Builders of CNC routers and light milling machines want automatic tool change without giving up table space. They need a carousel tool magazine that compressed air slides to the spindle and back, with no transfer arm. It hangs on an upright machine face, drilled to our drawing, with open space below. The machine's head does the lifting, and its servo turns the carousel. Dust, chips and coolant mist reach everything; the machine's enclosure guards people. A damaged grip must be replaceable on the machine without teaching the stations again.

This is a middle-priced product. The maker is a small machine shop. It can pay for one simple dedicated production tool, and one fitter assembles each magazine by hand.

| Subject | Target or limit |
|---|---|
| Volume | 300 a year |
| Tools | at least 10; HSK-F63 holders, 3 kg each, cutters to 70 mm diameter |
| Room swept, loaded, without servo | 950 mm along the slide, 450 mm across, 350 mm high above the carousel's underside |
| Machine face | 400 x 200 mm; 100 mm free behind its plane, below it |
| Mass without servo and tools | 25 kg |
| Spindle head | nose 100 mm across for its last 60 mm, then 180 mm |
| Withdrawn | nothing within 130 mm of the spindle axis |
| Half turn, full | 1.2 s |
| Slide, each way | 1.2 s |
| Side push on the spindle, per holder | 150 N |
| Change of grip height under any loading | 0.5 mm |
| Adjustment along the slide | ±5 mm |
| Duty | 200 changes a day |
| Air | 6 bar, 10 at most, 8 mm tube |
| Control | 24 V inputs for both slide ends |
| Servo | 80 frame: spigot 70, four M6 on 90, shaft 19; 2.4 N m, 3000 rpm, rotor 1.8 kg cm² |

## Design

**What the loads are**

1. Twelve 3 kg tools weigh about 360 N. The worst tilt comes with half the carousel full: six neighbouring tools at 168 mm radius give 30 N x 0.168 m x 3.86 = 19.5 N m.
2. Each holder may need 150 N sideways to enter or leave its grip. A jammed slide at 10 bar is the worst load along the rails.

**How many tools fit round the disc**

3. Twelve stations lie on a 336 mm circle, 87 mm apart. That leaves 17 mm between 70 mm cutters. The 100 mm spindle nose clears the next holder's 38 mm taper by 18 mm.
4. Sixteen stations at the 450 mm limit would lie 74 mm apart, with 4 mm between cutters. That is too little for chips and setting error, so sixteen loses.

**Getting to the spindle and clear of it**

5. The stroke is 200 mm. A standard 160 mm stroke would leave a 70 mm cutter 125 mm from the spindle axis, inside the forbidden 130.
6. Two size 25 profile rails, 350 mm long and 108 mm apart, carry one block each. At both ends of travel, 33 mm of rail remains beyond the block. Half full, the load tilts them with about 55 N m: (180 + 150 N) x 0.107 m to the rails' middle, plus 19.5. Over 108 mm that is 510 N per block, against a rating of 26.5 kN. A jam at a fork at 10 bar also twists them in the rails' plane, with 804 N x 0.199 m = 160 N m, and tips them along the rails, with 804 N x 0.091 m = 73 N m. The two blocks' moment ratings must carry both; they aren't in the model yet and must be checked before release.
7. The cylinder is size 32, the smallest in ISO 15552. At 6 bar it gives 483 N outward and 415 N inward, well above 150 N.
8. The barrel travels and the rod is anchored. Only 38 mm lies between carriage and base, so the 45 mm cylinder covers cannot go there. A fixed barrel on this line would have to stand beyond the carriage's travel, past the end of the base. Instead a bracket ties the barrel to the carriage's edge, and a steel lug holds the rod to the base through a floating joint.

**Hanging the carousel beside a 180 mm head**

9. A 15 mm shelf stands out from a 20 mm carriage plate, both 6061. The shelf's edge is 107 mm from the spindle axis at tool change; the head needs 90.
10. One 12 mm gusset braces the shelf, on the side away from the head. A second one on the near side, just outside the bearing housing's flange, would need a wider shelf. It would reach to 99 mm from the spindle axis and take about half of the head's 17 mm of clearance.
11. The base starts 128 mm above the disc's underside, so stored holders, about 62 mm high there, pass beneath it.

**Turning 36 kg quickly**

12. At 45 rpm, reached in 0.2 s, a half turn takes 0.87 s. The tools' inertia is 36 x 0.168² = 1.02 kg m², so they need 24 N m.
13. A Geneva drive would stop at all six stations on the way. Even with no dwell, 0.2 s a step needs at least 53 N m, more than twice as much, so it loses.
14. A bought two-stage planetary gearbox, 25:1, gives 2.4 x 25 = 60 N m before losses. The servo sees 16 kg cm² of tool inertia, nine times its rotor; at 10:1 it would be 56 times.
15. The C45 spindle runs in two 6008 bearings, 50 mm between centres. The tilt loads each with 390 N, and a 150 N side push adds 310 N to the lower one, against 17.8 kN. A lock nut clamps both inner rings through a 35 mm spacer. The housing's shoulders are 34.9 mm apart, so the nut's force does not cross the balls.
16. Six M6 screws clamp the disc to the hub. At 7.5 kN each and friction 0.15 they hold 200 N m at 30 mm radius, above the gearbox's 130 N m. A dowel in a radial slot fixes the angle.

**Holding a tool with nothing that moves**

17. Each grip is a one-piece acetal fork. Sprung metal jaws would need pivots and springs, fitted by hand 3,600 times a year. The fork wraps 230 degrees of the 63 mm flange, and each arm opens 3.3 mm to pass it.
18. A ridge in the holder's groove carries the weight. Form F holders have no drive slots, so the fork has no key.
19. Two brass bushes in each fork stand in a socket and a slot in the disc. A new fork takes the old one's place with two screws.

**Where the one production tool goes**

- Forks: injection moulded over their bushes. The mould parts on the ridge and the body is cored from below, so no slides are needed. This is the one dedicated tool.
- Base, carriage, shelf, gusset and bracket: milled from 6061 plate and anodised. Inside corners are round, and related seats are cut in one set-up.
- Disc: turned from 6061, then drilled and milled. All locating sockets and slots are cut in one set-up.
- Spindle, housing and spacer: turned from C45 with ground seats. Rod lug: milled from C45.
- Bushes: turned from brass C360 bar.
- Bought: rails and blocks, cylinder, floating joint, flow controls, reed switches, gearbox, bearings, lock nut, jam nuts, rail plugs, dowel and screws.

**Order of assembly**

1. Screw the rails to the base, plug their holes and slide on the blocks.
2. Fit bracket, joint and lug to the cylinder. The bracket goes on first, because the carriage's edge later covers two of its cylinder screws. Screw the lug to the base.
3. Join shelf, gusset and carriage plate; screw them to the blocks and the bracket.
4. Press the upper bearing into the housing and the lower onto the spindle. Add dowel, spacer and housing, then tighten the lock nut to 60 N m. Screw the housing to the shelf.
5. Lower the gearbox shaft into the spindle and screw the gearbox down.
6. Screw the forks to the disc, and the disc to the hub.
7. Fit flow controls and switches.

**Check against the brief**

| Target | Verdict |
|---|---|
| Tools | met: 12; a cutter over 66 mm must start below the disc |
| Swept room | met: 822 x 406 x 308 mm with 70 mm cutters |
| Machine face | met: 350 x 180 mm; cutters reach 67 mm behind its plane |
| Mass | met: about 22 kg |
| Spindle head | met: 107 mm to the shelf, 18 mm from nose to next taper |
| Withdrawn | met: 151 mm, at the rail ends |
| Half turn | met by calculation: 0.87 s |
| Slide time | to be tested: 0.8 s at 250 mm/s, plus cushioning |
| Side push | to be tested: estimate 85 N |
| Grip height | to be tested, half full and full |
| Adjustment | met: ±6 mm |
| Duty | missed until a life test sets the forks' change interval; 100 km between greasings is 250,000 changes, five years of 250 days |
| Air, control, servo | met: push-in 8 mm fittings and ISO 15552 cylinder, both for 10 bar; two 24 V reed switches; 80-frame input with spigot 70, four M6 on 90, shaft 19 |
| Dust, chips, mist | not shown: bearings are sealed, blocks wiped and rail holes plugged, but stored tapers are uncovered and rails and spindle are bare steel; a cover, rust protection and the greasing interval in mist must be settled |
| Grip replacement | to be tested for position on moulded forks |
| Price | not costed |

**What this design gives up**

- Acetal creeps, so the forks' grip will weaken. At 45 rpm a tool pulls outward with 3 x 0.168 x 4.71² = 11 N, so the speed limits must be kept. At the servo's full 3000 rpm the disc would turn at 120 rpm and the pull would be 3 x 0.168 x 12.57² = 80 N, close to the 85 N estimated for a new grip. Our drawing for the machine's builder must therefore cap the servo's drive at 45 x 25 = 1125 rpm. No fork change interval is set yet, and the model has none: the fork life test must show after how many changes a fork is due, well before its grip nears 11 N.
- There is no locking pin. The servo alone holds the station, and the same drawing must limit its peak torque to 130 / 25 = 5.2 N m to protect the gearbox.
- Air alone holds the slide at the spindle; no spring does. If air fails there, the carriage can drift. This stays open: we must ask the machine's builder to block the head unless pressure and the wanted end's switch are on.
- The slide must stay at or below 250 mm/s. With about 55 kg moving, the cushion then takes ½ x 55 x 0.25² = 1.7 J, so the cylinder is ordered with cushions rated for at least 2 J.

design.py (build123d, millimetres) builds the pieces and their assembly, and ends with product, the parts list, where each made piece names the folder of its shop programs. Its other words: bodies: what moves as one, the first standing still; joins: how the copies of a body hold; joints: a tree, each at 0 in the pose drawn; stops: copies that meet at the end of a range; couples: gears, screws, belts and cables; order: each copy with the way it comes from, and how far; show: about six seconds of the product at work; stands: false if it is held, hung or bolted down; mounted: what a wall, door or bench holds; planet: wheels on a carrier; part_of: the larger machine; carries: the load of its use; yearly: how many are made in a year; spec: the ratings, loads, sizes and flows of such a product; harnesses: wires and cables with their ends, holds and runs, cut to length; tolerances: datums, sizes and fits that matter, by piece. Part 1 of 2:

FILE: design.py
"""Twelve-station sliding carousel magazine for HSK-F63 holders, with the rod drawn in: the machine's spindle is on the left."""
from math import acos, cos, degrees, pi, radians, sin, tan

from build123d import *


UP = (Align.CENTER, Align.CENTER, Align.MIN)
DOWN = (Align.CENTER, Align.CENTER, Align.MAX)

# Screws in made pieces: ISO 4762 M6, tightened to 9 N m, and to 4 N m in the bushes
M6, CLEAR, CBORE, CBORE_DEEP = 6, 6.6, 11, 7
SCREW_HEADS = {3: (5.5, 2.5), M6: (10, 5)}  # thread: head, key
TAP_DEEP, TAP_DRILL, TAP_DRILL_DEEP = 16, 5, 20
LEAD_IN = 1  # chamfer on turned ends and bores

# Disc
STATIONS, DISC_TURN = 12, 6
DISC_D, DISC_T, RIM_T, STEP_D = 270, 17, 13, 210
DISC_HOLE, DISC_HOLE_CIRCLE, DISC_HOLE_START = 12, 136, 30
HUB_SPIGOT, HUB_SPIGOT_H, HUB_CIRCLE, HUB_SCREWS = 40, 6, 60, 6
DOWEL_D, DOWEL_L, DOWEL_OUT, DOWEL_LEAD, DOWEL_ANGLE, DOWEL_HOLE, DOWEL_HOLE_DEEP = 6, 16, 6, 1.2, 30, 5.98, 12
DOWEL_SLOT, DOWEL_SLOT_DEEP, SOCKET_D, FORK_SLOT_W, SOCKET_DEEP, LOCATING_TRAVEL = 6.02, 8, 8, 8.04, 3, 0.6

# Fork: seat for an HSK-F63 holder (DIN 69893): flange 63, 60 degree groove of 72.3 over rollers of 7, then a slot 3.75 wide down to 55
TOOL_CIRCLE, HOLDER_FLANGE, GROOVE_FLANK, OVER_ROLLERS, ROLLER = 336, 63, 30, 72.3, 7
GROOVE_APEX = (OVER_ROLLERS - ROLLER - ROLLER / sin(radians(GROOVE_FLANK))) / 2
RIDGE_DEEP, RIDGE_CREST, RIDGE_PLAY = 3.5, 3.4, 0.1  # the ridge carries on its flank and clears the slot; the wall grips the flange
SEAT_ARCS = ((HOLDER_FLANGE / 2, 60), (29.5, 50), (29.5, 5), (-2.5, 110))  # radius, angle of seat, arm, jaw and lead-in: 230 degrees of wrap
FORK_BACK = (TOOL_CIRCLE - STEP_D) / 2 - 0.3  # clear of the disc's step
FORK_BACK_W, FORK_W, FORK_WIDEST, FORK_CORNER = 49, 68.5, 6.5, 4
FORK_H, FORK_SEAT, FORK_STEP = 18, 6, 28  # arm height; ridge's middle above the disc; tool axis to the step underneath
NECK_OUT, NECK_IN, TIP_OUT, TIP_IN, TIP_R = (30.7, 13.5), (28.3, 13.5), (32.2, 20), (30, 20), 0.9
FORK_SKIN, FORK_RIB, RIDGE_CORE, DRAFT, CORE_R = 2.2, 1.7, 1.5, 1, 1  # cored from below
BUSH_PITCH, BUSH_BACK, BUSH_RECESS, BUSH_RECESS_DEEP = 29, 52, 12.5, 3
SPARE_PITCH, SPARE_BACK, SPARE_HOLE, SPARE_RECESS, SPARE_RECESS_DEEP = 38, 40.5, 5.2, 9, 6.5
BOSS_D, SPARE_RELIEF = 15, 10
PANEL_W, PANEL_BACK, PANEL_DEEP = 20, 44.5, 1.5
BUSH_D, BUSH_L = 10, 14
BUSH_WAIST, BUSH_GROOVE_W, BUSH_GROOVES = 8, 2.5, (2, 7)  # moulded in: the fork fills both grooves
BUSH_SPIGOT, BUSH_SPIGOT_H, BUSH_LEAD = SOCKET_D - 0.02, 2.5, 0.3

# Spindle and its housing
HUB_D, HUB_H = 78, 45
BEARING_BORE, BEARING_D, BEARING_W, BEARING_SPAN = 40, 68, 15, 50  # bearing 6008, sealed
INNER_RING, OUTER_RING, BALLS_W, SEAL_SINK, RING_CORNER = 48.4, 59.6, 10, 0.45, 1
# Each bearing has one pressed ring and one that slides, so that no fitting force crosses the balls
TIGHT_JOURNAL, SLIDING_SEAT = BEARING_BORE + 0.01, BEARING_D + 0.01  # lower bearing: k5, H6
SLIDING_JOURNAL, TIGHT_SEAT = BEARING_BORE - 0.01, BEARING_D - 0.01  # upper bearing, which carries the rotor: g5, K6
WAIST_D, WAIST_L = 39.5, 29  # between the journals
SPACER_D, SPACER_BORE, SPACER_L, END_PLAY = 47, 40.1, BEARING_SPAN - BEARING_W, 0.1
SHOULDER_D, SHOULDER_H, SPINDLE_L = 45, 3, 129  # leaves a puller some of the inner ring
NUT_D, NUT_FACE, NUT_H, NUT_PITCH, NUT_SLOT_W, NUT_SLOT_DEEP = 58, 50, 9, 1.5, 6, 2.5  # KM 8
RELIEF_D, RELIEF_W = 37.6, 3
KEYED_L, HOLLOW_D, KEYWAY_W, KEYWAY_DEEP = 42, 30, 5.97, 2.8  # keyed hub 22, DIN 6885, 6 P9 for reversing torque
FLANGE_D, FLANGE_T, FLANGE_CIRCLE, HOUSING_D, HOUSING_L = 114, 18, 102, 80, 77
HOUSING_BORE, NUT_ROOM = 62, 70  # a KM 8 socket is 67 across
REGISTER_D, REGISTER_DEEP = 80.1, 11  # the gearbox takes its centre from its shaft in the spindle
PILOT_L, SLEEVE_RELIEF = 17, 79  # only the pilot fits the shelf
REGISTER_PLAY = 0.04
HOUSING_FIT, HUB_SPIGOT_FIT = HOUSING_D - REGISTER_PLAY, HUB_SPIGOT - REGISTER_PLAY

# Carriage
SHELF_Z, SHELF_T, SHELF_FRONT, SHELF_CORNER, SENSOR_HOLE_X = 140, 15, 59, 8, 93
CARRIAGE_X, CARRIAGE_Y, CARRIAGE_W, CARRIAGE_H, CARRIAGE_T = 24, 58, 170, 176, 20
SHELF_SCREW_XS = (-48, -24, 24, 60, 96)  # clear of the housing's bore
GUSSET_X, GUSSET_T, GUSSET_W, GUSSET_H, GUSSET_TOE, GUSSET_TOP = 77, 12, 80, 100, 17, 15
GUSSET_LET, GUSSET_PLAY, GROOVE_R = 2, 0.2, 3.5  # the gusset is let into shelf and plate
GUSSET_BACK_SCREWS, GUSSET_FOOT_SCREWS = (35, 70), (25, 55)
BRACKET_T, BRACKET_W, BRACKET_H, BRACKET_SCREW_PITCH = 16, 56, 70, 56

# Base and guides: rail 25 with square block 25
STROKE = 200
BASE_L, BASE_H, BASE_T, BASE_CORNER, SLIDE_Z = 350, 180, 20, 6, 218
SLOT_XS, SLOT_ROWS, SLOT_TRAVEL, SLOT_W, SLOT_RECESS, SLOT_RECESS_DEEP = (-122, -49, 49, 122), 152, 11.5, 9, 16.5, 7
RAIL_SPAN, RAIL_W, RAIL_H, RAIL_WAIST, RAIL_PITCH, RAIL_SCREWS = 108, 23, 22, 16.6, 60, 6
RAIL_HOLE, RAIL_SINK, PLUG_T, RAIL_LET, RAIL_PLAY = 7, 9, 2.5, 2, 0.1
BLOCK_TOP, BLOCK_GAP, BLOCK_W, BLOCK_L, BLOCK_HOLES, BLOCK_TAP = 40, 5.5, 48, 58, 35, 8
CAP_L, WIPER_L, BLOCK_PLAY = 10, 3, 0.15
CAP_SCREW, CAP_SCREW_L, CAP_SCREW_PITCH, CAP_SCREW_UP, CAP_TAP = 3, 16, 36, 18, 8
LUG_T, LUG_W, LUG_H, LUG_SCREW_PITCH, LUG_CBORE_DEEP = 20, 50, 36, 32, 18

# Cylinder: ISO 15552 size 32, ports G1/8, rod end M10 x 1.25
CYL_OFF, CYL_BORE, CYL_L, COVER, COVER_L, TIE_PITCH, COLLAR_D, COLLAR_L = 25, 32, 294, 45, 28, 32.5, 30, 15
TUBE_D, LOBE_D, ROD_D, ROD_OUT, ROD_THREAD, ROD_PITCH, ROD_THREAD_L = 37, 11, 12, 26, 10, 1.25, 22
PORT_D, PORT_PITCH, PORT_DEEP, PORT_IN, AIRWAY = 9.73, 0.907, 9, 13, 5
JOINT_D, JOINT_L, JOINT_SOCKET, JOINT_STUD, JAM_NUT_H = 24, 30, 10, 20, 5
ELBOW_D, ELBOW_H, ELBOW_AXIS, ELBOW_REACH, ELBOW_STUD, AIR_TUBE, REAR_ELBOW_TURN = 14, 16, 10, 23, 7, 8, 225
SWITCH_L, SWITCH_W, SWITCH_H, SWITCH_IN, CLAMP_W, CLAMP_T, GRUB_D, GRUB_L, GRUB_PITCH = 27, 11, 10, 47, 12, 3, 3, 6, 5
SLEEVE_D, SLEEVE_L = 11, 5
LEAD_D, LEAD_UP, GROMMET_L = 3.2, 6, 2
HANK, HANK_L, HANK_TURNS, HANK_PITCH, WRAP_R, WRAP_PITCH = (279, 57, 172), 154, 3, 3.6, 12, 9  # the leads, coiled as delivered
CUSHION_D, CUSHION_L, TIE_NUT_D, TIE_NUT_L, TIE_ROD_IN = 18, 20, 10, 24, 16
LOBE_OUT = TIE_PITCH * cos(radians(45))
LOBE = Rot(0, 0, 135) * Pos(LOBE_OUT, 0)  # the barrel's upper front lobe
GRUB_PLACES = [LOBE * Pos(0, LOBE_D / 2 + GRUB_L, z) * Rot(-90, 0, 0) for z in (-GRUB_PITCH / 2, GRUB_PITCH / 2)]

# Gearbox: output planetary square 90, input servo 80
GEAR_SQUARE, GEAR_L, GEAR_D, GEAR_CORNERS = 90, 136, 89, 119
GEAR_FLANGE_T, GEAR_CIRCLE, GEAR_SPIGOT, GEAR_SPIGOT_H = 8, 100, 80, 10
GEAR_SEAMS = (20, 66, 88)
SHAFT_D, SHAFT_L, SHAFT_IN, KEY_W, KEY_L, KEY_PROUD = 22, 48, 25, 6, 28, 2.5
MODULE, SUN_TEETH, PLANET_TEETH, PLANETS, GEAR_FACE, GEAR_PLAY = 1, 18, 27, 3, 14, 0.1  # two like stages
CARRIER_D, CARRIER_T, PLANET_PIN = 64, 10, 10
RING_TEETH = SUN_TEETH + 2 * PLANET_TEETH
STAGE_RATIO, STAGE_L = 1 + RING_TEETH / SUN_TEETH, CARRIER_T + GEAR_FACE + GEAR_PLAY
ADAPTER_T, ADAPTER_CIRCLE, ADAPTER_SINK = 30, 75, 14
NOTCH_OFF, NOTCH_L, NOTCH_W, NOTCH_DEEP = 20, 12, 8, 3
MOTOR_CIRCLE, MOTOR_THREAD, MOTOR_TAP, MOTOR_SPIGOT, MOTOR_RECESS, MOTOR_SHAFT = 90, M6, 12, 70, 7, 19
WELL_D, WELL_DEEP, INPUT_BORE, INPUT_D, INPUT_DOWN, INPUT_L, INPUT_TURN = 58, 24, 48, 38, 14, 34, 14
INPUT_COLLAR, INPUT_NECK, SEAL_W, PINCH_OFF, PINCH_DOWN = 13, 30, 9, 13, 20

# Places in the product: the rotor's axis is the z axis
CARRIAGE_BACK = CARRIAGE_Y + CARRIAGE_T
CARRIAGE_FOOT = SHELF_Z - SHELF_T - SLIDE_Z
BASE_X, BASE_Y = CARRIAGE_X + STROKE / 2, CARRIAGE_BACK + BLOCK_TOP - RAIL_LET
BRACKET_X = CARRIAGE_X + CARRIAGE_W / 2
CYL_X, CYL_Y = BRACKET_X + BRACKET_T, BASE_Y - CYL_OFF
JOINT_X = CYL_X - ROD_OUT - ROD_THREAD_L + JOINT_SOCKET
LUG_X = JOINT_X - JOINT_L - JAM_NUT_H - LUG_T / 2
GEAR_Z = SHELF_Z + FLANGE_T
BEARING_Z = DISC_T + HUB_H + SHOULDER_H
NUT_Z = BEARING_Z + BEARING_SPAN + BEARING_W
FORK_Z = RIM_T + FORK_SEAT
LOWER_SEAT, UPPER_SEAT = BEARING_Z + BEARING_W + END_PLAY - SHELF_Z, BEARING_Z + BEARING_SPAN - SHELF_Z  # shoulders in the housing
RELIEF_Z = NUT_Z - DISC_T - 1
WAIST_Z = BEARING_Z + BEARING_W + (SPACER_L - WAIST_L) / 2 - DISC_T


def ring(circle, count, start=0):
    angles = [radians(start + 360 * k / count) for k in range(count)]
    return [(circle / 2 * cos(a), circle / 2 * sin(a)) for a in angles]


def row(pitch, count=2):
    return [pitch * (k - (count - 1) / 2) for k in range(count)]


def at(points, z, flip=False):
    """Places on the plane z, looking up, or down if flipped."""
    return [Pos(x, y, z) * Rot(180 * flip, 0, 0) for x, y in points]


# Hole patterns, each in its piece's own x and y
FORK_PLACES = [Rot(0, 0, 360 * k / STATIONS) * Pos(0, TOOL_CIRCLE / 2, FORK_Z) for k in range(STATIONS)]
BUSH_HOLES = [(x, -BUSH_BACK) for x in row(BUSH_PITCH)]
SPARE_HOLES = [(x, -SPARE_BACK) for x in row(SPARE_PITCH)]
FORK_HOLES = [tuple((place * Pos(*p)).position)[:2] for place in FORK_PLACES for p in BUSH_HOLES]
FORK_SOCKETS, FORK_SLOT = FORK_HOLES[::2], FORK_HOLES[1]
DISC_HOLES = ring(DISC_HOLE_CIRCLE, 4, DISC_HOLE_START)
HUB_HOLES = ring(HUB_CIRCLE, HUB_SCREWS)
DOWEL = ring(HUB_CIRCLE, 1, DOWEL_ANGLE)[0]
FLANGE_HOLES = ring(FLANGE_CIRCLE, 4)
GEAR_HOLES = ring(GEAR_CIRCLE, 4, 45)
MOTOR_HOLES = ring(MOTOR_CIRCLE, 4, 45)
ADAPTER_HOLES = ring(ADAPTER_CIRCLE, 4)
PLANET_PINS = ring(MODULE * (SUN_TEETH + PLANET_TEETH), PLANETS)
SLOTS = [(x, y) for y in row(SLOT_ROWS) for x in SLOT_XS]
RAIL_HOLES = [(x, y) for y in row(RAIL_SPAN) for x in row(RAIL_PITCH, RAIL_SCREWS)]
LUG_HOLES = [(0, y) for y in row(LUG_SCREW_PITCH)]
BASE_LUG_HOLES = [(LUG_X - BASE_X, y) for _, y in LUG_HOLES]
BLOCK_TAPS = [(x, y) for y in row(BLOCK_HOLES) for x in row(BLOCK_HOLES)]
CAP_SCREWS = [Location((0, y, CAP_SCREW_UP), (0, 90, 0)) for y in row(CAP_SCREW_PITCH)]
CARRIAGE_BLOCK_HOLES = [(x, rail + y) for rail in row(RAIL_SPAN) for x, y in BLOCK_TAPS]
CARRIAGE_SHELF_HOLES = [(x - CARRIAGE_X, CARRIAGE_FOOT + SHELF_T / 2) for x in SHELF_SCREW_XS]
CARRIAGE_GUSSET_HOLES = [(GUSSET_X - CARRIAGE_X, SHELF_Z - GUSSET_LET + h - SLIDE_Z) for h in GUSSET_BACK_SCREWS]
CARRIAGE_EDGE_HOLES = [(CARRIAGE_W / 2, y, CARRIAGE_T / 2) for y in row(BRACKET_SCREW_PITCH)]
SHELF_EDGE_HOLES = [(x, CARRIAGE_Y, SHELF_T / 2) for x in SHELF_SCREW_XS]
SHELF_GUSSET_HOLES = [(GUSSET_X, CARRIAGE_Y + GUSSET_LET - d) for d in GUSSET_FOOT_SCREWS]
TIE_HOLES = [(x, y) for y in row(TIE_PITCH) for x in row(TIE_PITCH)]
BRACKET_HOLES = [(CARRIAGE_Y + CARRIAGE_T / 2 - CYL_Y, y) for y in row(BRACKET_SCREW_PITCH)]


def tapped_hole():
    """What a blind M6 hole takes away, from z = 0 downward."""
    with BuildPart() as hole:
        Cylinder(M6 / 2, TAP_DEEP, align=DOWN)
        Cylinder(TAP_DRILL / 2, TAP_DRILL_DEEP, align=DOWN)
    return hole.part


# ---------------------------------------------------------------- made pieces

def base_outline():
    with BuildSketch() as outline:
        Rectangle(BASE_L, BASE_H)
        chamfer(outline.vertices(), BASE_CORNER)
    return outline.sketch


def make_base_plate():
    with BuildPart() as base:
        extrude(base_outline(), amount=-BASE_T)
        with Locations([(0, y) for y in row(RAIL_SPAN)]):  # rail bed 25
            Box(BASE_L, RAIL_W + RAIL_PLAY, RAIL_LET, align=DOWN, mode=Mode.SUBTRACT)
        for width, depth in ((SLOT_W, BASE_T), (SLOT_RECESS, SLOT_RECESS_DEEP)):  # for low-head M8 (DIN 7984) on 16 washers
            with BuildSketch():
                with Locations(SLOTS):
                    SlotCenterToCenter(SLOT_TRAVEL, width)
            extrude(amount=-depth, mode=Mode.SUBTRACT)
        with Locations(RAIL_HOLES + BASE_LUG_HOLES):
            Hole(M6 / 2)
    return base.part


def carriage_outline():
    with BuildSketch() as outline:
        with Locations((0, CARRIAGE_FOOT + CARRIAGE_H / 2)):
            Rectangle(CARRIAGE_W, CARRIAGE_H)
    return outline.sketch


def carriage_groove():
    with BuildSketch() as groove:
        with Locations((GUSSET_X - CARRIAGE_X, SHELF_Z - GUSSET_LET + GUSSET_H / 2 - SLIDE_Z)):
            RectangleRounded(GUSSET_T + GUSSET_PLAY, GUSSET_H + 2 * GROOVE_R, GROOVE_R)
    return groove.sketch


def make_carriage_plate():
    with BuildPart() as plate:
        extrude(carriage_outline(), amount=CARRIAGE_T)
        extrude(Pos(0, 0, CARRIAGE_T) * carriage_groove(), amount=-GUSSET_LET, mode=Mode.SUBTRACT)
        with Locations(at(CARRIAGE_BLOCK_HOLES, CARRIAGE_T) + at(CARRIAGE_SHELF_HOLES + CARRIAGE_GUSSET_HOLES, 0, True)):
            CounterBoreHole(CLEAR / 2, CBORE / 2, CBORE_DEEP)
        with Locations(CARRIAGE_EDGE_HOLES):
            add(tapped_hole(), rotation=(0, 90, 0), mode=Mode.SUBTRACT)
    return plate.part


def shelf_outline():
    with BuildSketch() as outline:
        with Locations((CARRIAGE_X, (CARRIAGE_Y - SHELF_FRONT) / 2)):
            Rectangle(CARRIAGE_W, CARRIAGE_Y + SHELF_FRONT)
        chamfer(outline.vertices().group_by(Axis.X)[0].sort_by(Axis.Y)[0], SHELF_CORNER)
    return outline.sketch


def shelf_groove():
    with BuildSketch() as groove:
        with Locations((GUSSET_X, CARRIAGE_Y + GUSSET_LET - GUSSET_W / 2)):
            RectangleRounded(GUSSET_T + GUSSET_PLAY, GUSSET_W + 2 * GROOVE_R, GROOVE_R)
    return groove.sketch


def make_shelf():
    with BuildPart() as shelf:
        extrude(shelf_outline(), amount=SHELF_T)
        extrude(Pos(0, 0, SHELF_T) * shelf_groove(), amount=-GUSSET_LET, mode=Mode.SUBTRACT)
        Hole(HOUSING_D / 2)
        with Locations(FLANGE_HOLES):
            Hole(M6 / 2)
        with Locations((SENSOR_HOLE_X, 0)):
            Hole(CLEAR / 2)
        with Locations(at(SHELF_GUSSET_HOLES, 0, True)):
            CounterBoreHole(CLEAR / 2, CBORE / 2, CBORE_DEEP)
        with Locations(SHELF_EDGE_HOLES):
            add(tapped_hole(), rotation=(-90, 0, 0), mode=Mode.SUBTRACT)
    return shelf.part


def gusset_outline():
    with BuildSketch() as outline:
        Polygon((0, 0), (GUSSET_W, 0), (GUSSET_W, GUSSET_TOE), (GUSSET_TOP, GUSSET_H), (0, GUSSET_H), align=None)
    return outline.sketch


def make_gusset():
    with BuildPart() as gusset:
        extrude(gusset_outline(), amount=GUSSET_T)
        with Locations([(0, h, GUSSET_T / 2) for h in GUSSET_BACK_SCREWS]):
            add(tapped_hole(), rotation=(0, -90, 0), mode=Mode.SUBTRACT)
        with Locations([(d, 0, GUSSET_T / 2) for d in GUSSET_FOOT_SCREWS]):
            add(tapped_hole(), rotation=(90, 0, 0), mode=Mode.SUBTRACT)
    return gusset.part


def bracket_outline():
    with BuildSketch() as outline:
        with Locations((CARRIAGE_Y + BRACKET_W / 2 - CYL_Y, 0)):
            Rectangle(BRACKET_W, BRACKET_H)
    return outline.sketch


def make_cylinder_bracket():
    with BuildPart() as bracket:
        extrude(bracket_outline(), amount=BRACKET_T)
        Hole(COLLAR_D / 2)  # ISO mounting 32
        with Locations(at(BRACKET_HOLES, BRACKET_T) + at(TIE_HOLES, 0, True)):
            CounterBoreHole(CLEAR / 2, CBORE / 2, CBORE_DEEP)
    return bracket.part


def make_rod_lug():  # anchors the rod to the base
    with BuildPart() as lug:
        Box(LUG_T, LUG_W, LUG_H, align=UP)
        with Locations(at(LUG_HOLES, LUG_H)):
            CounterBoreHole(CLEAR / 2, CBORE / 2, LUG_CBORE_DEEP)
        with Locations(Location((0, 0, CYL_OFF), (0, 90, 0))):
            Hole(ROD_THREAD / 2)
    return lug.part


def make_bearing_housing():
    with BuildPart() as housing:
        Cylinder(FLANGE_D / 2, FLANGE_T, align=UP)
        Cylinder(HOUSING_FIT / 2, PILOT_L, align=DOWN)
        chamfer(housing.edges().sort_by(Axis.Z)[0], LEAD_IN)
        Cylinder(SLEEVE_RELIEF / 2, HOUSING_L, align=DOWN)
        with Locations((0, 0, FLANGE_T)):
            CounterBoreHole(HOUSING_BORE / 2, REGISTER_D / 2, REGISTER_DEEP)  # mount for planetary square 90
        for d, place in ((TIGHT_SEAT, Pos(0, 0, UPPER_SEAT)), (SLIDING_SEAT, Pos(0, 0, LOWER_SEAT) * Rot(180, 0, 0))):  # housing seats 6008
            with Locations(place):
                Cylinder(d / 2, HOUSING_L, align=UP, mode=Mode.SUBTRACT)
        with Locations((0, 0, UPPER_SEAT + BEARING_W)):
            Cylinder(NUT_ROOM / 2, HOUSING_L, align=UP, mode=Mode.SUBTRACT)
            Cone(TIGHT_SEAT / 2, NUT_ROOM / 2, LEAD_IN, align=DOWN, mode=Mode.SUBTRACT)
        levels = housing.edges().filter_by(GeomType.CIRCLE).group_by(Axis.Z)
        chamfer(levels[0] + levels[-1] + levels[-2].sort_by(SortBy.RADIUS)[:1], LEAD_IN)
        with Locations(FLANGE_HOLES):
            Hole(CLEAR / 2)
        with Locations(GEAR_HOLES):
            Hole(M6 / 2)
    return housing.part


def make_spindle():
    with BuildPart() as spindle:
        Cylinder(HUB_SPIGOT_FIT / 2, HUB_SPIGOT_H, align=DOWN)
        Cylinder(HUB_D / 2, HUB_H, align=UP)
        Cylinder(SHOULDER_D / 2, HUB_H + SHOULDER_H, align=UP)
        for d, foot, top in ((TIGHT_JOURNAL, 0, WAIST_Z), (WAIST_D, WAIST_Z, RELIEF_Z),  # shaft seats 6008, thread M40 x 1.5
                             (SLIDING_JOURNAL, WAIST_Z + WAIST_L, RELIEF_Z), (BEARING_BORE, RELIEF_Z, SPINDLE_L)):
            with Locations((0, 0, foot)):
                Cylinder(d / 2, top - foot, align=UP)
        with Locations(Pos(0, 0, -HUB_SPIGOT_H) * Rot(180, 0, 0)):
            CounterBoreHole(SHAFT_D / 2, HOLLOW_D / 2, HUB_SPIGOT_H + SPINDLE_L - KEYED_L)
        circles = spindle.edges().filter_by(GeomType.CIRCLE)
        chamfer(circles.group_by(Axis.Z)[0] + circles.group_by(Axis.Z)[-1] + circles.group_by(SortBy.RADIUS)[-1], LEAD_IN)
        with BuildSketch(Plane.XY.offset(RELIEF_Z)):
            Circle(HUB_D / 2)
            Circle(RELIEF_D / 2, mode=Mode.SUBTRACT)
        extrude(amount=RELIEF_W, mode=Mode.SUBTRACT)
        Box(SHAFT_D / 2 + KEYWAY_DEEP, KEYWAY_W, SPINDLE_L, align=(Align.MIN, Align.CENTER, Align.MIN), mode=Mode.SUBTRACT)
        with Locations(at(HUB_HOLES, 0, True)):
            add(tapped_hole(), mode=Mode.SUBTRACT)
        with Locations(at([DOWEL], 0, True)):
            Hole(DOWEL_HOLE / 2, DOWEL_HOLE_DEEP)
    return spindle.part


def make_bearing_spacer():  # the lock nut clamps both inner rings through it
    with BuildPart() as spacer:
        Cylinder(SPACER_D / 2, SPACER_L, align=UP)
        Hole(SPACER_BORE / 2)
    return spacer.part


def make_disc():
    with BuildPart() as disc:
        Cylinder(DISC_D / 2, RIM_T, align=UP)
        Cylinder(STEP_D / 2, DISC_T, align=UP)
        Hole(HUB_SPIGOT / 2)
        with Locations(DISC_HOLES):
            Hole(DISC_HOLE / 2)
        with Locations(at(FORK_HOLES + HUB_HOLES, 0, True)):
            CounterBoreHole(CLEAR / 2, CBORE / 2, CBORE_DEEP)
        with BuildSketch(Plane.XY.offset(RIM_T)):  # a socket and a slot locate each fork by its bushes
            with Locations(FORK_SOCKETS):
                Circle(SOCKET_D / 2)
            with PolarLocations(0, STATIONS), Locations(FORK_SLOT):
                SlotCenterToCenter(LOCATING_TRAVEL, FORK_SLOT_W)
        extrude(amount=-SOCKET_DEEP, mode=Mode.SUBTRACT)
        with BuildSketch(Plane.XY.offset(DISC_T)):  # for the hub's dowel
            with Locations(DOWEL):
                SlotCenterToCenter(LOCATING_TRAVEL, DOWEL_SLOT, rotation=DOWEL_ANGLE)
        extrude(amount=-DOWEL_SLOT_DEEP, mode=Mode.SUBTRACT)
    return disc.part


def seat_arcs():
    """Centre, radius, start angle and sweep of the tangent arcs of the right arm's wall."""
    centre, start, last = Vector(), -90, HOLDER_FLANGE / 2
    for radius, angle in SEAT_ARCS:
        centre += Vector(last - radius, 0).rotate(Axis.Z, start)
        yield centre, radius, start, angle
        start, last = start + angle, radius


def fork_outline():
    *arcs, _ = seat_arcs()
    with BuildSketch() as outline:
        with BuildLine():
            seat = [CenterArc(*arc) for arc in arcs][-1]
            TangentArc(seat @ 1, NECK_IN, tangent=seat % 1)
            side = Polyline((0, -FORK_BACK), (FORK_BACK_W / 2, -FORK_BACK), (FORK_W / 2, -FORK_WIDEST))
            TangentArc(side @ 1, NECK_OUT, tangent=side % 1)
            Polyline(NECK_OUT, TIP_OUT, TIP_IN, NECK_IN)
            mirror(about=Plane.YZ)
        make_face()
        fillet(outline.vertices().group_by(Axis.Y)[-1], TIP_R)
        fillet(outline.vertices().group_by(Axis.Y)[0].filter_by(lambda v: abs(v.X) > 1), FORK_CORNER)
    return outline.sketch


def fork_ridge():
    """The 60 degree ridge that lies in the holder's groove; it is cored from below along the arms, and curves out into each tip."""
    slope, apex, root = tan(radians(GROOVE_FLANK)), GROOVE_APEX - HOLDER_FLANGE / 2, 0.5
    half = [(-RIDGE_DEEP, RIDGE_CREST / 2), (apex + (RIDGE_CREST / 2 + RIDGE_PLAY) / slope, RIDGE_CREST / 2),
            (root, (root - apex) * slope - RIDGE_PLAY)]
    solid = [(out, -z) for out, z in half] + half[::-1]
    cored = [*solid[:2], (-RIDGE_CORE, (RIDGE_CORE + apex) * slope + RIDGE_PLAY), (0.1 - RIDGE_CORE, 0), (root, 0), *solid[3:]]
    with BuildPart() as ridge:
        for (centre, radius, start, angle), section in zip(seat_arcs(), (solid, cored, solid, solid)):
            with BuildSketch(Pos(centre) * Rot(0, 0, start) * Rot(90, 0, 0)):
                Polygon([(radius + out, z) for out, z in section], align=None)
            revolve(axis=Axis(centre, (0, 0, radius)), revolution_arc=angle)
        mirror(about=Plane.YZ)
    return ridge.part


def make_fork():
    """Origin on the tool's axis, in the middle of the ridge, where the mould parts."""
    top = FORK_H / 2
    with BuildPart() as fork:
        extrude(fork_outline(), amount=top)
        draft(fork.faces().filter_by(Plane.XY, reverse=True), Plane.XY, DRAFT)
        mirror(about=Plane.XY)
        with Locations((0, -FORK_STEP, -FORK_SEAT)):  # the body lies on the disc
            Box(FORK_W, FORK_BACK, top, align=(Align.CENTER, Align.MAX, Align.MAX), mode=Mode.SUBTRACT)
        add(fork_ridge())
        with BuildSketch(Plane.XY.offset(top)):
            with Locations((0, -PANEL_BACK)):
                Rectangle(PANEL_W, PANEL_W, align=(Align.CENTER, Align.MIN))
        extrude(amount=-PANEL_DEEP, mode=Mode.SUBTRACT)
        with BuildSketch(Plane.XY.offset(-top)) as core:
            side = [(FORK_BACK_W / 2 - FORK_RIB, FORK_RIB - FORK_BACK), (FORK_W / 2 - FORK_RIB, -FORK_WIDEST)]
            Polygon(side + [(-x, y) for x, y in side[::-1]], align=None)
            Circle(HOLDER_FLANGE / 2 + FORK_RIB, mode=Mode.SUBTRACT)
            with Locations(BUSH_HOLES + SPARE_HOLES):
                Circle(BOSS_D / 2, mode=Mode.SUBTRACT)
            Rectangle(FORK_RIB, 2 * FORK_BACK, mode=Mode.SUBTRACT)
            fillet(core.vertices(), CORE_R)
        extrude(amount=FORK_H - PANEL_DEEP - FORK_SKIN, taper=DRAFT, mode=Mode.SUBTRACT)
        with Locations(at(BUSH_HOLES, -FORK_SEAT)):
            add(bush_blank(), mode=Mode.SUBTRACT)
        with Locations(SPARE_HOLES):
            Hole(SPARE_HOLE / 2)
        for holes, z, d, depth in ((BUSH_HOLES, top, BUSH_RECESS, -BUSH_RECESS_DEEP), (SPARE_HOLES, top, SPARE_RECESS, -SPARE_RECESS_DEEP),
                                   (SPARE_HOLES, -FORK_SEAT, SPARE_RELIEF, FORK_SEAT)):
            with BuildSketch(Plane.XY.offset(z)):
                with Locations(holes):
                    Circle(d / 2)
            extrude(amount=depth, taper=DRAFT, mode=Mode.SUBTRACT)
    return fork.part


def bush_blank():
    """The screw clamps its shoulder, z = 0, to the disc; the collar between the grooves is knurled."""
    with BuildPart() as blank:
        Cylinder(BUSH_D / 2, BUSH_L, align=UP)
        Cylinder(BUSH_SPIGOT / 2, BUSH_SPIGOT_H, align=DOWN)
        chamfer(blank.edges().sort_by(Axis.Z)[0], BUSH_LEAD)
        with BuildSketch(*[Plane.XY.offset(z) for z in BUSH_GROOVES]):
            Circle(BUSH_D)
            Circle(BUSH_WAIST / 2, mode=Mode.SUBTRACT)
        extrude(amount=BUSH_GROOVE_W, mode=Mode.SUBTRACT)
    return blank.part


def make_fork_bush():
    with BuildPart() as bush:
        add(bush_blank())
        Hole(M6 / 2)
    return bush.part


# ---------------------------------------------------------------- bought parts

def make_screw(length, d=M6):  # ISO 4762
    head, key = SCREW_HEADS[d]
    with BuildPart() as screw:
        Cylinder(head / 2, d, align=UP)
        Cylinder(d / 2, length, align=DOWN)
        ends = screw.edges().sort_by(Axis.Z)
        chamfer([ends[0], ends[-1]], d / 10)
        with BuildSketch(Plane.XY.offset(d)):
            RegularPolygon(key / 2, 6, major_radius=False)
        extrude(amount=-0.55 * d, mode=Mode.SUBTRACT)
    return screw.part


def make_set_screw():  # ISO 4026 M3
    with BuildPart() as screw:
        Cylinder(GRUB_D / 2, GRUB_L, align=DOWN)
        chamfer(screw.edges().sort_by(Axis.Z)[0], 0.35)
        with BuildSketch():
            RegularPolygon(GRUB_D / 4, 6, major_radius=False)
        extrude(amount=-2, mode=Mode.SUBTRACT)
    return screw.part


def make_jam_nut():  # ISO 4035 M10 x 1.25
    with BuildPart() as nut:
        with BuildSketch():
            RegularPolygon(8, 6, major_radius=False)
        extrude(amount=JAM_NUT_H)
        Hole(ROD_THREAD / 2)
    return nut.part


def make_ring(outside, bore, width):
    with BuildPart() as piece:
        Cylinder(outside / 2, width, align=UP)
        Hole(bore / 2)
    return piece.part


def make_bearing_inner_ring():  # with balls and cage as one
    with BuildPart() as inner:
        Cylinder(INNER_RING / 2, BEARING_W, align=UP)
        with Locations((0, 0, BEARING_W / 2)):
            Cylinder(OUTER_RING / 2 - 0.05, BALLS_W)
        Hole(BEARING_BORE / 2)
        chamfer(inner.edges().filter_by(GeomType.CIRCLE).group_by(SortBy.RADIUS)[0], RING_CORNER)
    return inner.part


def make_bearing_outer_ring():  # with its seals as one
    with BuildPart() as outer:
        Cylinder(BEARING_D / 2, BEARING_W, align=UP)
        chamfer(outer.edges().filter_by(GeomType.CIRCLE), RING_CORNER)
        Hole(INNER_RING / 2 + 0.05)
        for z, width in ((0, 2 * SEAL_SINK), (BEARING_W / 2, BALLS_W + 0.1), (BEARING_W, 2 * SEAL_SINK)):
            with Locations((0, 0, z)):
                Cylinder(OUTER_RING / 2, width, mode=Mode.SUBTRACT)
    return outer.part


def make_lock_nut():  # tightened to 60 N m, with the hub screwed to a bench plate; its friction ring is left undrawn
    with BuildPart() as nut:
        Cylinder(NUT_D / 2, NUT_H, align=UP)
        chamfer(nut.edges().sort_by(Axis.Z)[0], (NUT_D - NUT_FACE) / 2)
        Hole(BEARING_BORE / 2)
        with PolarLocations(NUT_D / 2, 4):
            Box(2 * NUT_SLOT_DEEP, NUT_SLOT_W, NUT_H, align=UP, mode=Mode.SUBTRACT)
    return nut.part


def make_disc_dowel():  # ISO 8734
    with BuildPart() as pin:
        with Locations((0, 0, DOWEL_L - DOWEL_LEAD)):
            Cylinder(DOWEL_D / 2, DOWEL_L - DOWEL_LEAD, align=DOWN)
            Cone(DOWEL_D / 2, DOWEL_D / 2 - DOWEL_LEAD * tan(radians(15)), DOWEL_LEAD, align=UP)
        fillet(pin.edges().sort_by(Axis.Z)[0], 0.5)
    return pin.part


def rail_bar(length, play=0):
    w, n, h = RAIL_W / 2 + play, RAIL_WAIST / 2 + play, RAIL_H
    with BuildPart() as bar:
        with BuildSketch(Plane.YZ):
            Polygon((0, 0), (w, 0), (w, h * 0.45), (n, h * 0.58), (n, h * 0.68), (w, h * 0.8),
                    (w, h * 0.95 + play), (w - h * 0.05, h + play), (0, h + play), align=None)
            mirror(about=Plane.YZ)
        extrude(amount=length / 2, both=True)
    return bar.part


def make_rail():
    with BuildPart() as rail:
        add(rail_bar(BASE_L))
        with Locations([(x, 0, RAIL_H) for x in row(RAIL_PITCH, RAIL_SCREWS)]):
            CounterBoreHole(RAIL_HOLE / 2, CBORE / 2, RAIL_SINK)
    return rail.part


def make_rail_plug():
    with BuildPart() as plug:
        Cylinder(CBORE / 2, PLUG_T, align=DOWN)
    return plug.part


def block_slice(length, inset, hole):
    with BuildPart() as piece:
        with Locations((0, 0, BLOCK_GAP)):
            Box(length, BLOCK_W - inset, BLOCK_TOP - BLOCK_GAP - inset, align=UP)
        chamfer(piece.edges().filter_by(Axis.X), 0.8)
        add(rail_bar(length, BLOCK_PLAY), mode=Mode.SUBTRACT)
        with Locations(CAP_SCREWS):
            Hole(hole / 2)
    return piece.part


def make_guide_block():  # it runs on preloaded balls, drawn as a gap
    with BuildPart() as block:
        add(block_slice(BLOCK_L, 0, CAP_SCREW))
        with Locations(at(BLOCK_TAPS, BLOCK_TOP)):
            Hole(M6 / 2, BLOCK_TAP)
    return block.part


def make_block_cap():
    with BuildPart() as cap:
        add(block_slice(CAP_L, 1, CAP_SCREW + 0.4))
        with Locations([Location((0, y, BLOCK_TOP - 10), (90, 0, 0)) for y in row(BLOCK_W)]):  # side grease ports
            Hole(2.2, 2)
    return cap.part


def make_block_wiper():
    with BuildPart() as wiper:
        add(block_slice(WIPER_L, 2, CAP_SCREW + 0.4))
        with Locations(CAP_SCREWS):
            Cylinder(CAP_SCREW, WIPER_L, align=UP, mode=Mode.SUBTRACT)
    return wiper.part


def cylinder_cover(port_z):
    """An end cover from z = 0 up, with its port and cushion screw toward -x."""
    with BuildPart() as cover:
        Box(COVER, COVER, COVER_L, align=UP)
        fillet(cover.edges().filter_by(Axis.Z), 2.5)
        with Locations(TIE_HOLES):
            Hole(CLEAR / 2)
        with Locations(Location((-COVER / 2, 0, port_z), (0, -90, 0))):
            CounterBoreHole(AIRWAY / 2, PORT_D / 2, PORT_DEEP, COVER / 2)
            with Locations((0, -13)):
                Hole(3.5, 2)
                Cylinder(2.5, 2, align=DOWN)
                Box(5, 0.8, 2, mode=Mode.SUBTRACT)
    return cover.part


def make_front_cover():
    with BuildPart() as cover:
        add(cylinder_cover(PORT_IN))
        Cylinder(COLLAR_D / 2 - 0.05, COLLAR_L, align=DOWN)
        with Locations((0, 0, COVER_L)):
            CounterBoreHole(ROD_D / 2 + 0.05, CUSHION_D / 2, CUSHION_L)
        with Locations(TIE_HOLES):
            Hole(TIE_NUT_D / 2, TIE_NUT_L)
    return cover.part


def make_rear_cover():
    with BuildPart() as cover:
        add(cylinder_cover(COVER_L - PORT_IN))
        Hole(CUSHION_D / 2, CUSHION_L)
        with Locations(at(TIE_HOLES, COVER_L)):
            Hole(TIE_NUT_D / 2, TIE_NUT_L)
    return cover.part


def make_barrel():
    with BuildPart() as barrel:
        with BuildSketch():
            Circle(TUBE_D / 2)
            for angle in (45, 135):
                SlotCenterToCenter(2 * LOBE_OUT, LOBE_D, rotation=angle)
            Circle(CYL_BORE / 2, mode=Mode.SUBTRACT)
            with Locations(TIE_HOLES):
                Circle(CLEAR / 2, mode=Mode.SUBTRACT)
        extrude(amount=CYL_L - 2 * COVER_L)
    return barrel.part


def make_tie_rod():
    with BuildPart() as rod:
        Cylinder(M6 / 2, CYL_L - 2 * TIE_ROD_IN, align=UP)
    return rod.part


def make_piston_rod():
    with BuildPart() as rod:
        with Locations((0, 0, CYL_L - COVER_L)):
            Cylinder(CYL_BORE / 2 - 0.05, CYL_L - 2 * COVER_L - STROKE, align=DOWN)
            Cylinder(ROD_D / 2, CYL_L - COVER_L + ROD_OUT, align=DOWN)
        with Locations((0, 0, -ROD_OUT)):
            with Locations((0, 10), (0, -10)):  # spanner flats
                Box(ROD_D, 10, 7, align=UP, mode=Mode.SUBTRACT)
            Cylinder(ROD_THREAD / 2, ROD_THREAD_L, align=DOWN)
    return rod.part


def make_floating_joint():  # drawn rigid, though its stud swivels and shifts
    with BuildPart() as joint:
        with BuildSketch():
            RegularPolygon(8.5, 6, major_radius=False)
        extrude(amount=-JOINT_L)
        with Locations((0, 0, -JOINT_L / 2)):
            Cylinder(JOINT_D / 2, JOINT_L / 2)
        Cylinder(ROD_THREAD / 2, JOINT_L + JOINT_STUD, align=DOWN)
        Hole(ROD_THREAD / 2, JOINT_SOCKET + 3)
    return joint.part


def make_flow_control_stem():
    with BuildPart() as stem:
        Cylinder(PORT_D / 2, ELBOW_STUD, align=DOWN)
        Cylinder(ELBOW_D / 2 - 0.5, 2, align=UP)
        Cylinder(AIR_TUBE / 2, ELBOW_H, align=UP)
        with BuildSketch(Plane.XY.offset(ELBOW_H)):
            RegularPolygon(5.5, 6, major_radius=False)
        extrude(amount=4.5)
        for z, d, height, flutes in ((4.5, 8.5, 3.5, 20), (8, 4, 5, 0), (13, 7, 5, 20)):  # knurled lock nut, needle, knurled knob
            with Locations((0, 0, ELBOW_H + z)):
                Cylinder(d / 2, height, align=UP)
                if flutes:
                    with PolarLocations(d / 2, flutes):
                        Box(0.5, 0.5, height, rotation=(0, 0, 45), align=UP, mode=Mode.SUBTRACT)
        Hole(AIRWAY / 2, ELBOW_H - 2)
        with Locations(Location((0, 0, ELBOW_AXIS), (0, 90, 0))):
            Hole(AIRWAY / 2 - 0.5)
        with Locations((0, 0, ELBOW_H + 18)):
            Box(1, 7, 2, mode=Mode.SUBTRACT)
    return stem.part


def make_flow_control_body():
    with BuildPart() as body:
        with Locations((0, 0, 2)):
            Cylinder(ELBOW_D / 2, ELBOW_H - 2, align=UP)
        with Locations(Location((ELBOW_REACH, 0, ELBOW_AXIS), (0, 90, 0))):
            Cylinder(5.5, ELBOW_REACH, align=DOWN)
            Cylinder(ELBOW_D / 2, 13, align=DOWN)
            CounterBoreHole(AIRWAY / 2, AIR_TUBE / 2 + 0.1, 15, ELBOW_REACH)  # push-in 8
            Hole(SLEEVE_D / 2, SLEEVE_L)
        Hole(AIR_TUBE / 2)
    return body.part


def make_flow_control_collar():
    with BuildPart() as collar:
        with Locations(Location((ELBOW_REACH, 0, ELBOW_AXIS), (0, 90, 0))):
            with Locations((0, 0, 1.5)):
                Cylinder(SLEEVE_D / 2, SLEEVE_L + 1.5, align=DOWN)
                Cylinder(ELBOW_D / 2, 2, align=UP)
            Hole(AIR_TUBE / 2 + 0.1)
    return collar.part


def make_reed_switch():
    """It lies on z = 0; the lead leaves toward +x, and the lamp is at the other end."""
    with BuildPart() as switch:
        Box(SWITCH_L, SWITCH_W, SWITCH_H, align=UP)
        chamfer(switch.edges().group_by(Axis.Z)[-1], 0.6)
        with Locations((SWITCH_L / 2, 0, LEAD_UP)):
            Cylinder(2.8, 2 * GROMMET_L, rotation=(0, 90, 0))
        with Locations((-SWITCH_L / 2, 0, LEAD_UP)):
            Sphere(2.5)
    return switch.part


def make_switch_clamp():
    """In the barrel's frame: it hooks over a lobe and holds the switch down on the tube."""
    top, r = TUBE_D / 2 + SWITCH_H, LOBE_D / 2
    with BuildPart() as clamp:
        with BuildSketch():
            with Locations(LOBE):
                RectangleRounded(LOBE_D + 2 * CLAMP_T, LOBE_D + 2 * CLAMP_T + 1, r)
            Polygon((-TIE_PITCH / 2, TIE_PITCH / 2), (-SWITCH_W / 2 - 1, top), (SWITCH_W / 2, top), (SWITCH_W / 2, top - 2),
                    (SWITCH_W / 2 + 2, top - 2), (SWITCH_W / 2 + 2, top + 2), (-SWITCH_W, top + 2),
                    (-TIE_PITCH / 2 - CLAMP_T, TIE_PITCH / 2 + r + CLAMP_T), align=None)
            with Locations(LOBE * Pos(-r, 0)):
                SlotCenterToCenter(LOBE_D, LOBE_D, mode=Mode.SUBTRACT)
            Circle(TUBE_D / 2 + 2, mode=Mode.SUBTRACT)
        extrude(amount=CLAMP_W / 2, both=True)
        with Locations(GRUB_PLACES):
            Cylinder(GRUB_D / 2, GRUB_L + 1, align=DOWN, mode=Mode.SUBTRACT)
    return clamp.part


def gear_square():
    with BuildSketch() as square:
        Rectangle(GEAR_SQUARE, GEAR_SQUARE)
        Circle(GEAR_CORNERS / 2, mode=Mode.INTERSECT)
    return square.sketch


def gear(teeth, addendum=1, dedendum=1.25, backlash=0.04):
    """Outline of a 20 degree involute gear with a tooth on +x."""
    pitch = MODULE * teeth / 2
    base, root, tip = pitch * cos(radians(20)), pitch - dedendum * MODULE, pitch + addendum * MODULE

    def flank(r):
        rolled = [tan(a) - a for a in (radians(20), acos(min(base / r, 1)))]
        return Vector(r, 0).rotate(Axis.Z, degrees((pi * MODULE / 2 - backlash) / (2 * pitch) + rolled[0] - rolled[1]))

    with BuildSketch() as tooth:
        with BuildLine():
            ThreePointArc(flank(max(base, root)), flank(pitch), flank(tip))
            Line((0, 0), flank(max(base, root)))
            Line(flank(tip), (flank(tip).X, 0))
            mirror(about=Plane.XZ)
        make_face()
    with BuildSketch() as outline:
        Circle(root + 0.01)
        with PolarLocations(0, teeth):
            add(tooth.sketch)
    return outline.sketch


def make_planet():
    with BuildPart() as planet:
        extrude(gear(PLANET_TEETH), amount=GEAR_FACE)
        Hole(PLANET_PIN / 2 + 0.02)
    return planet.part


def carrier():
    with BuildPart() as plate:
        Cylinder(CARRIER_D / 2, CARRIER_T, align=UP)
        with Locations(PLANET_PINS):
            Cylinder(PLANET_PIN / 2, CARRIER_T + GEAR_FACE - 1, align=UP)
    return plate.part


def make_first_carrier():  # with the second stage's sun
    with BuildPart() as first:
        add(carrier())
        extrude(gear(SUN_TEETH), amount=-GEAR_FACE)
    return first.part


def make_gearbox_housing():
    top = GEAR_L - ADAPTER_T
    with BuildPart() as housing:
        extrude(gear_square(), amount=GEAR_FLANGE_T)
        Cylinder(GEAR_D / 2, top, align=UP)
        Cylinder(GEAR_SPIGOT / 2 - 0.01, GEAR_SPIGOT_H, align=DOWN)
        with Locations([(0, 0, z) for z in GEAR_SEAMS]):
            add(make_ring(GEAR_SQUARE, GEAR_D - 1, 0.6), mode=Mode.SUBTRACT)
        Hole(SHAFT_D / 2 + 0.05)
        extrude(Pos(0, 0, SHAFT_IN) * Rot(0, 0, DISC_TURN) * gear(RING_TEETH, 1.25, 0.9, -0.04), amount=2 * STAGE_L, mode=Mode.SUBTRACT)
        with Locations(GEAR_HOLES):
            Hole(CLEAR / 2)
        with Locations((0, 0, top)):
            CounterBoreHole(INPUT_NECK / 2 + 0.05, INPUT_BORE / 2, SEAL_W, INPUT_DOWN + INPUT_L - ADAPTER_T + 0.1)
            with Locations(ADAPTER_HOLES):
                Hole(M6 / 2, TAP_DEEP)
    return housing.part


def make_motor_adapter():
    """Servo 80 input; the motor's flange seats on z = 0."""
    with BuildPart() as adapter:
        Cylinder(GEAR_CORNERS / 2, ADAPTER_T, align=DOWN)
        chamfer(adapter.edges().sort_by(Axis.Z)[0], (GEAR_CORNERS - GEAR_D) / 2)
        Box(GEAR_SQUARE, GEAR_SQUARE, ADAPTER_T, align=DOWN, mode=Mode.INTERSECT)
        CounterBoreHole(INPUT_BORE / 2, WELL_D / 2, WELL_DEEP)
        Hole(MOTOR_SPIGOT / 2, MOTOR_RECESS)
        with Locations(MOTOR_HOLES):
            Hole(MOTOR_THREAD / 2, MOTOR_TAP)
        with Locations(ADAPTER_HOLES):
            CounterBoreHole(CLEAR / 2, CBORE / 2, ADAPTER_SINK)
        with BuildSketch():  # notches to lever the motor off
            with Locations((GEAR_SQUARE / 2, NOTCH_OFF), (-GEAR_SQUARE / 2, -NOTCH_OFF)):
                RectangleRounded(2 * NOTCH_L, NOTCH_W, NOTCH_DEEP)
        extrude(amount=-NOTCH_DEEP, mode=Mode.SUBTRACT)
        with Locations(Location((0, -PINCH_OFF, -PINCH_DOWN), (0, 90, 0))):  # key hole for the clamp screw
            Cylinder(3.5, GEAR_SQUARE, align=UP, mode=Mode.SUBTRACT)
    return adapter.part


def make_input_clamp():  # sleeve, collar, pinch screw and sun as one
    with BuildPart() as clamp:
        Cylinder(INPUT_D / 2, INPUT_COLLAR, align=DOWN)
        Cylinder(INPUT_NECK / 2, INPUT_L, align=DOWN)
        extrude(Rot(0, 0, DISC_TURN - INPUT_TURN) * gear(SUN_TEETH), amount=SHAFT_IN + 2 * STAGE_L - GEAR_FACE + INPUT_DOWN - GEAR_L)
        CounterBoreHole(M6 / 2, MOTOR_SHAFT / 2, INPUT_L - 5, INPUT_L - 2)
        Box(1, INPUT_D, INPUT_COLLAR, align=DOWN, mode=Mode.SUBTRACT)  # slit
        with Locations(Location((7, -PINCH_OFF, INPUT_DOWN - PINCH_DOWN), (0, 90, 0))):  # pinch screw in its recess
            Cylinder(5, INPUT_D, align=UP, mode=Mode.SUBTRACT)
            add(make_ring(8.5, 4, 5))
    return clamp.part


def make_gearbox_shaft():  # with its key and carrier as one, and without its bearings
    with BuildPart() as shaft:
        with Locations((0, 0, SHAFT_IN)):
            add(carrier())
            Cylinder(SHAFT_D / 2, SHAFT_IN + SHAFT_L, align=DOWN)
        chamfer(shaft.edges().sort_by(Axis.Z)[0], LEAD_IN)
        with BuildSketch(Plane.YZ):  # key DIN 6885 A
            with Locations((0, 3 + KEY_L / 2 - SHAFT_L)):
                SlotOverall(KEY_L, KEY_W, rotation=90)
        extrude(amount=SHAFT_D / 2 + KEY_PROUD)
    return shaft.part

# ---------------------------------------------------------------- assembly

BASE = Location((BASE_X, BASE_Y, SLIDE_Z), (90, 0, 0))
CARRIAGE = Location((CARRIAGE_X, CARRIAGE_BACK, SLIDE_Z), (90, 0, 0))
SHELF = Pos(0, 0, SHELF_Z - SHELF_T)
GUSSET = Pos(GUSSET_X + GUSSET_T / 2, CARRIAGE_Y + GUSSET_LET, SHELF_Z - GUSSET_LET) * Rot(0, 0, -90) * Rot(90, 0, 0)
LUG = BASE * Pos(LUG_X - BASE_X, 0)
RAILS = [BASE * Pos(0, y, -RAIL_LET) for y in row(RAIL_SPAN)]
BLOCKS = [place * Pos(-STROKE / 2, 0) for place in RAILS]
BLOCK_ENDS = [Rot(0, 0, turn) * p * Pos(0, 0, BLOCK_L / 2) for turn in (0, 180) for p in CAP_SCREWS]
CYLINDER = Pos(CYL_X, CYL_Y, SLIDE_Z) * Plane.YZ.location
JOINT = CYLINDER * Pos(0, 0, JOINT_X - CYL_X)
BRACKET = CYLINDER * Pos(0, 0, -BRACKET_T)
ELBOWS = [Location((CYL_X + x, CYL_Y - COVER / 2, SLIDE_Z), (90, 0, turn))
          for x, turn in ((PORT_IN, 0), (CYL_L - PORT_IN, REAR_ELBOW_TURN))]
CLAMPS = [CYLINDER * Pos(0, 0, SWITCH_IN + x) for x in (0, STROKE)]
SWITCHES = [Pos(place.position) * Pos(0, 0, TUBE_D / 2) * Rot(0, 0, turn) for place, turn in zip(CLAMPS, (0, 180))]
ROTOR = Rot(0, 0, DISC_TURN)
FORKS = [ROTOR * place for place in FORK_PLACES]
STAGES = [ROTOR * Pos(0, 0, GEAR_Z + SHAFT_IN + z) for z in (STAGE_L, 0)]
PLANET_PLACES = [stage * p for stage in STAGES for p in at(PLANET_PINS, CARRIER_T)]
MOTOR_FACE = Pos(0, 0, GEAR_Z + GEAR_L)

if __name__ == "__main__":
    screw = {length: make_screw(length) for length in (16, 20, 25, 30)}
    rail, plug, block, cap, wiper = make_rail(), make_rail_plug(), make_guide_block(), make_block_cap(), make_block_wiper()
    fork, bush, jam_nut, set_screw = make_fork(), make_fork_bush(), make_jam_nut(), make_set_screw()
    stem, elbow, collar = make_flow_control_stem(), make_flow_control_body(), make_flow_control_collar()
    switch, clamp, cap_screw = make_reed_switch(), make_switch_clamp(), make_screw(CAP_SCREW_L, CAP_SCREW)
    inner, outer = make_bearing_inner_ring(), make_bearing_outer_ring()
    planet, tie_rod, tie_nut = make_planet(), make_tie_rod(), make_ring(TIE_NUT_D, M6, TIE_NUT_L)
    bearings = [Pos(0, 0, BEARING_Z + z) for z in (0, BEARING_SPAN)]
    assembly = Compound(children=[
        BASE * make_base_plate(),  # Base plate-1
        *[place * rail for place in RAILS],  # Rail
        *[BASE * p * screw[25] for p in at(RAIL_HOLES, RAIL_H - RAIL_LET - RAIL_SINK)],  # Rail screw
        *[BASE * p * plug for p in at(RAIL_HOLES, RAIL_H - RAIL_LET)],  # Rail plug
        *[place * block for place in BLOCKS],  # Guide block
        *[place * Pos(x, 0) * cap for place in BLOCKS for x in row(BLOCK_L + CAP_L)],  # Block cap
        *[place * p * wiper for place in BLOCKS for p in PolarLocations((BLOCK_L + WIPER_L) / 2 + CAP_L, 2)],  # Block wiper
        *[place * p * Pos(0, 0, CAP_L + WIPER_L / 2) * cap_screw for place in BLOCKS for p in BLOCK_ENDS],  # Cap screw
        LUG * make_rod_lug(),  # Rod lug-1
        *[LUG * p * screw[30] for p in at(LUG_HOLES, LUG_H - LUG_CBORE_DEEP)],  # Lug screw, thread lock
        JOINT * make_floating_joint(),  # Floating joint-1
        *[JOINT * Pos(0, 0, z) * jam_nut for z in (0, -JOINT_L - JAM_NUT_H)],  # Jam nut
        CYLINDER * make_piston_rod(),  # Piston rod-1
        CYLINDER * make_front_cover(),  # Front cover-1
        CYLINDER * Pos(0, 0, COVER_L) * make_barrel(),  # Cylinder barrel-1
        CYLINDER * Pos(0, 0, CYL_L - COVER_L) * make_rear_cover(),  # Rear cover-1
        *[CYLINDER * p * tie_rod for p in at(TIE_HOLES, TIE_ROD_IN)],  # Tie rod
        *[CYLINDER * p * tie_nut for p in at(TIE_HOLES, 0) + at(TIE_HOLES, CYL_L, True)],  # Tie nut
        *[place * stem for place in ELBOWS],  # Flow control stem
        *[place * elbow for place in ELBOWS],  # Flow control body
        *[place * collar for place in ELBOWS],  # Flow control collar
        *[place * switch for place in SWITCHES],  # Reed switch
        *[place * clamp for place in CLAMPS],  # Switch clamp
        *[place * p * set_screw for place in CLAMPS for p in GRUB_PLACES],  # Set screw
        BRACKET * make_cylinder_bracket(),  # Cylinder bracket-1
        *[BRACKET * p * screw[20] for p in at(TIE_HOLES, CBORE_DEEP, True)],  # Cylinder screw, thread lock
        *[BRACKET * p * screw[20] for p in at(BRACKET_HOLES, BRACKET_T - CBORE_DEEP)],  # Bracket screw, thread lock
        CARRIAGE * make_carriage_plate(),  # Carriage plate-1
        *[CARRIAGE * p * screw[20] for p in at(CARRIAGE_BLOCK_HOLES, CARRIAGE_T - CBORE_DEEP)],  # Block screw
        *[CARRIAGE * p * screw[25] for p in at(CARRIAGE_SHELF_HOLES + CARRIAGE_GUSSET_HOLES, CBORE_DEEP, True)],  # Carriage screw
        SHELF * make_shelf(),  # Shelf-1
        GUSSET * make_gusset(),  # Gusset-1
        *[SHELF * p * screw[20] for p in at(SHELF_GUSSET_HOLES, CBORE_DEEP, True)],  # Gusset screw
        Pos(0, 0, SHELF_Z) * make_bearing_housing(),  # Bearing housing-1
        *[p * screw[30] for p in at(FLANGE_HOLES, GEAR_Z)],  # Housing screw
        *[place * inner for place in bearings],  # Bearing inner ring
        *[place * outer for place in bearings],  # Bearing outer ring
        ROTOR * Pos(0, 0, DISC_T) * make_spindle(),  # Spindle-1
        ROTOR * Pos(*DOWEL, DISC_T - DOWEL_OUT) * make_disc_dowel(),  # Disc dowel-1
        Pos(0, 0, BEARING_Z + BEARING_W) * make_bearing_spacer(),  # Bearing spacer-1
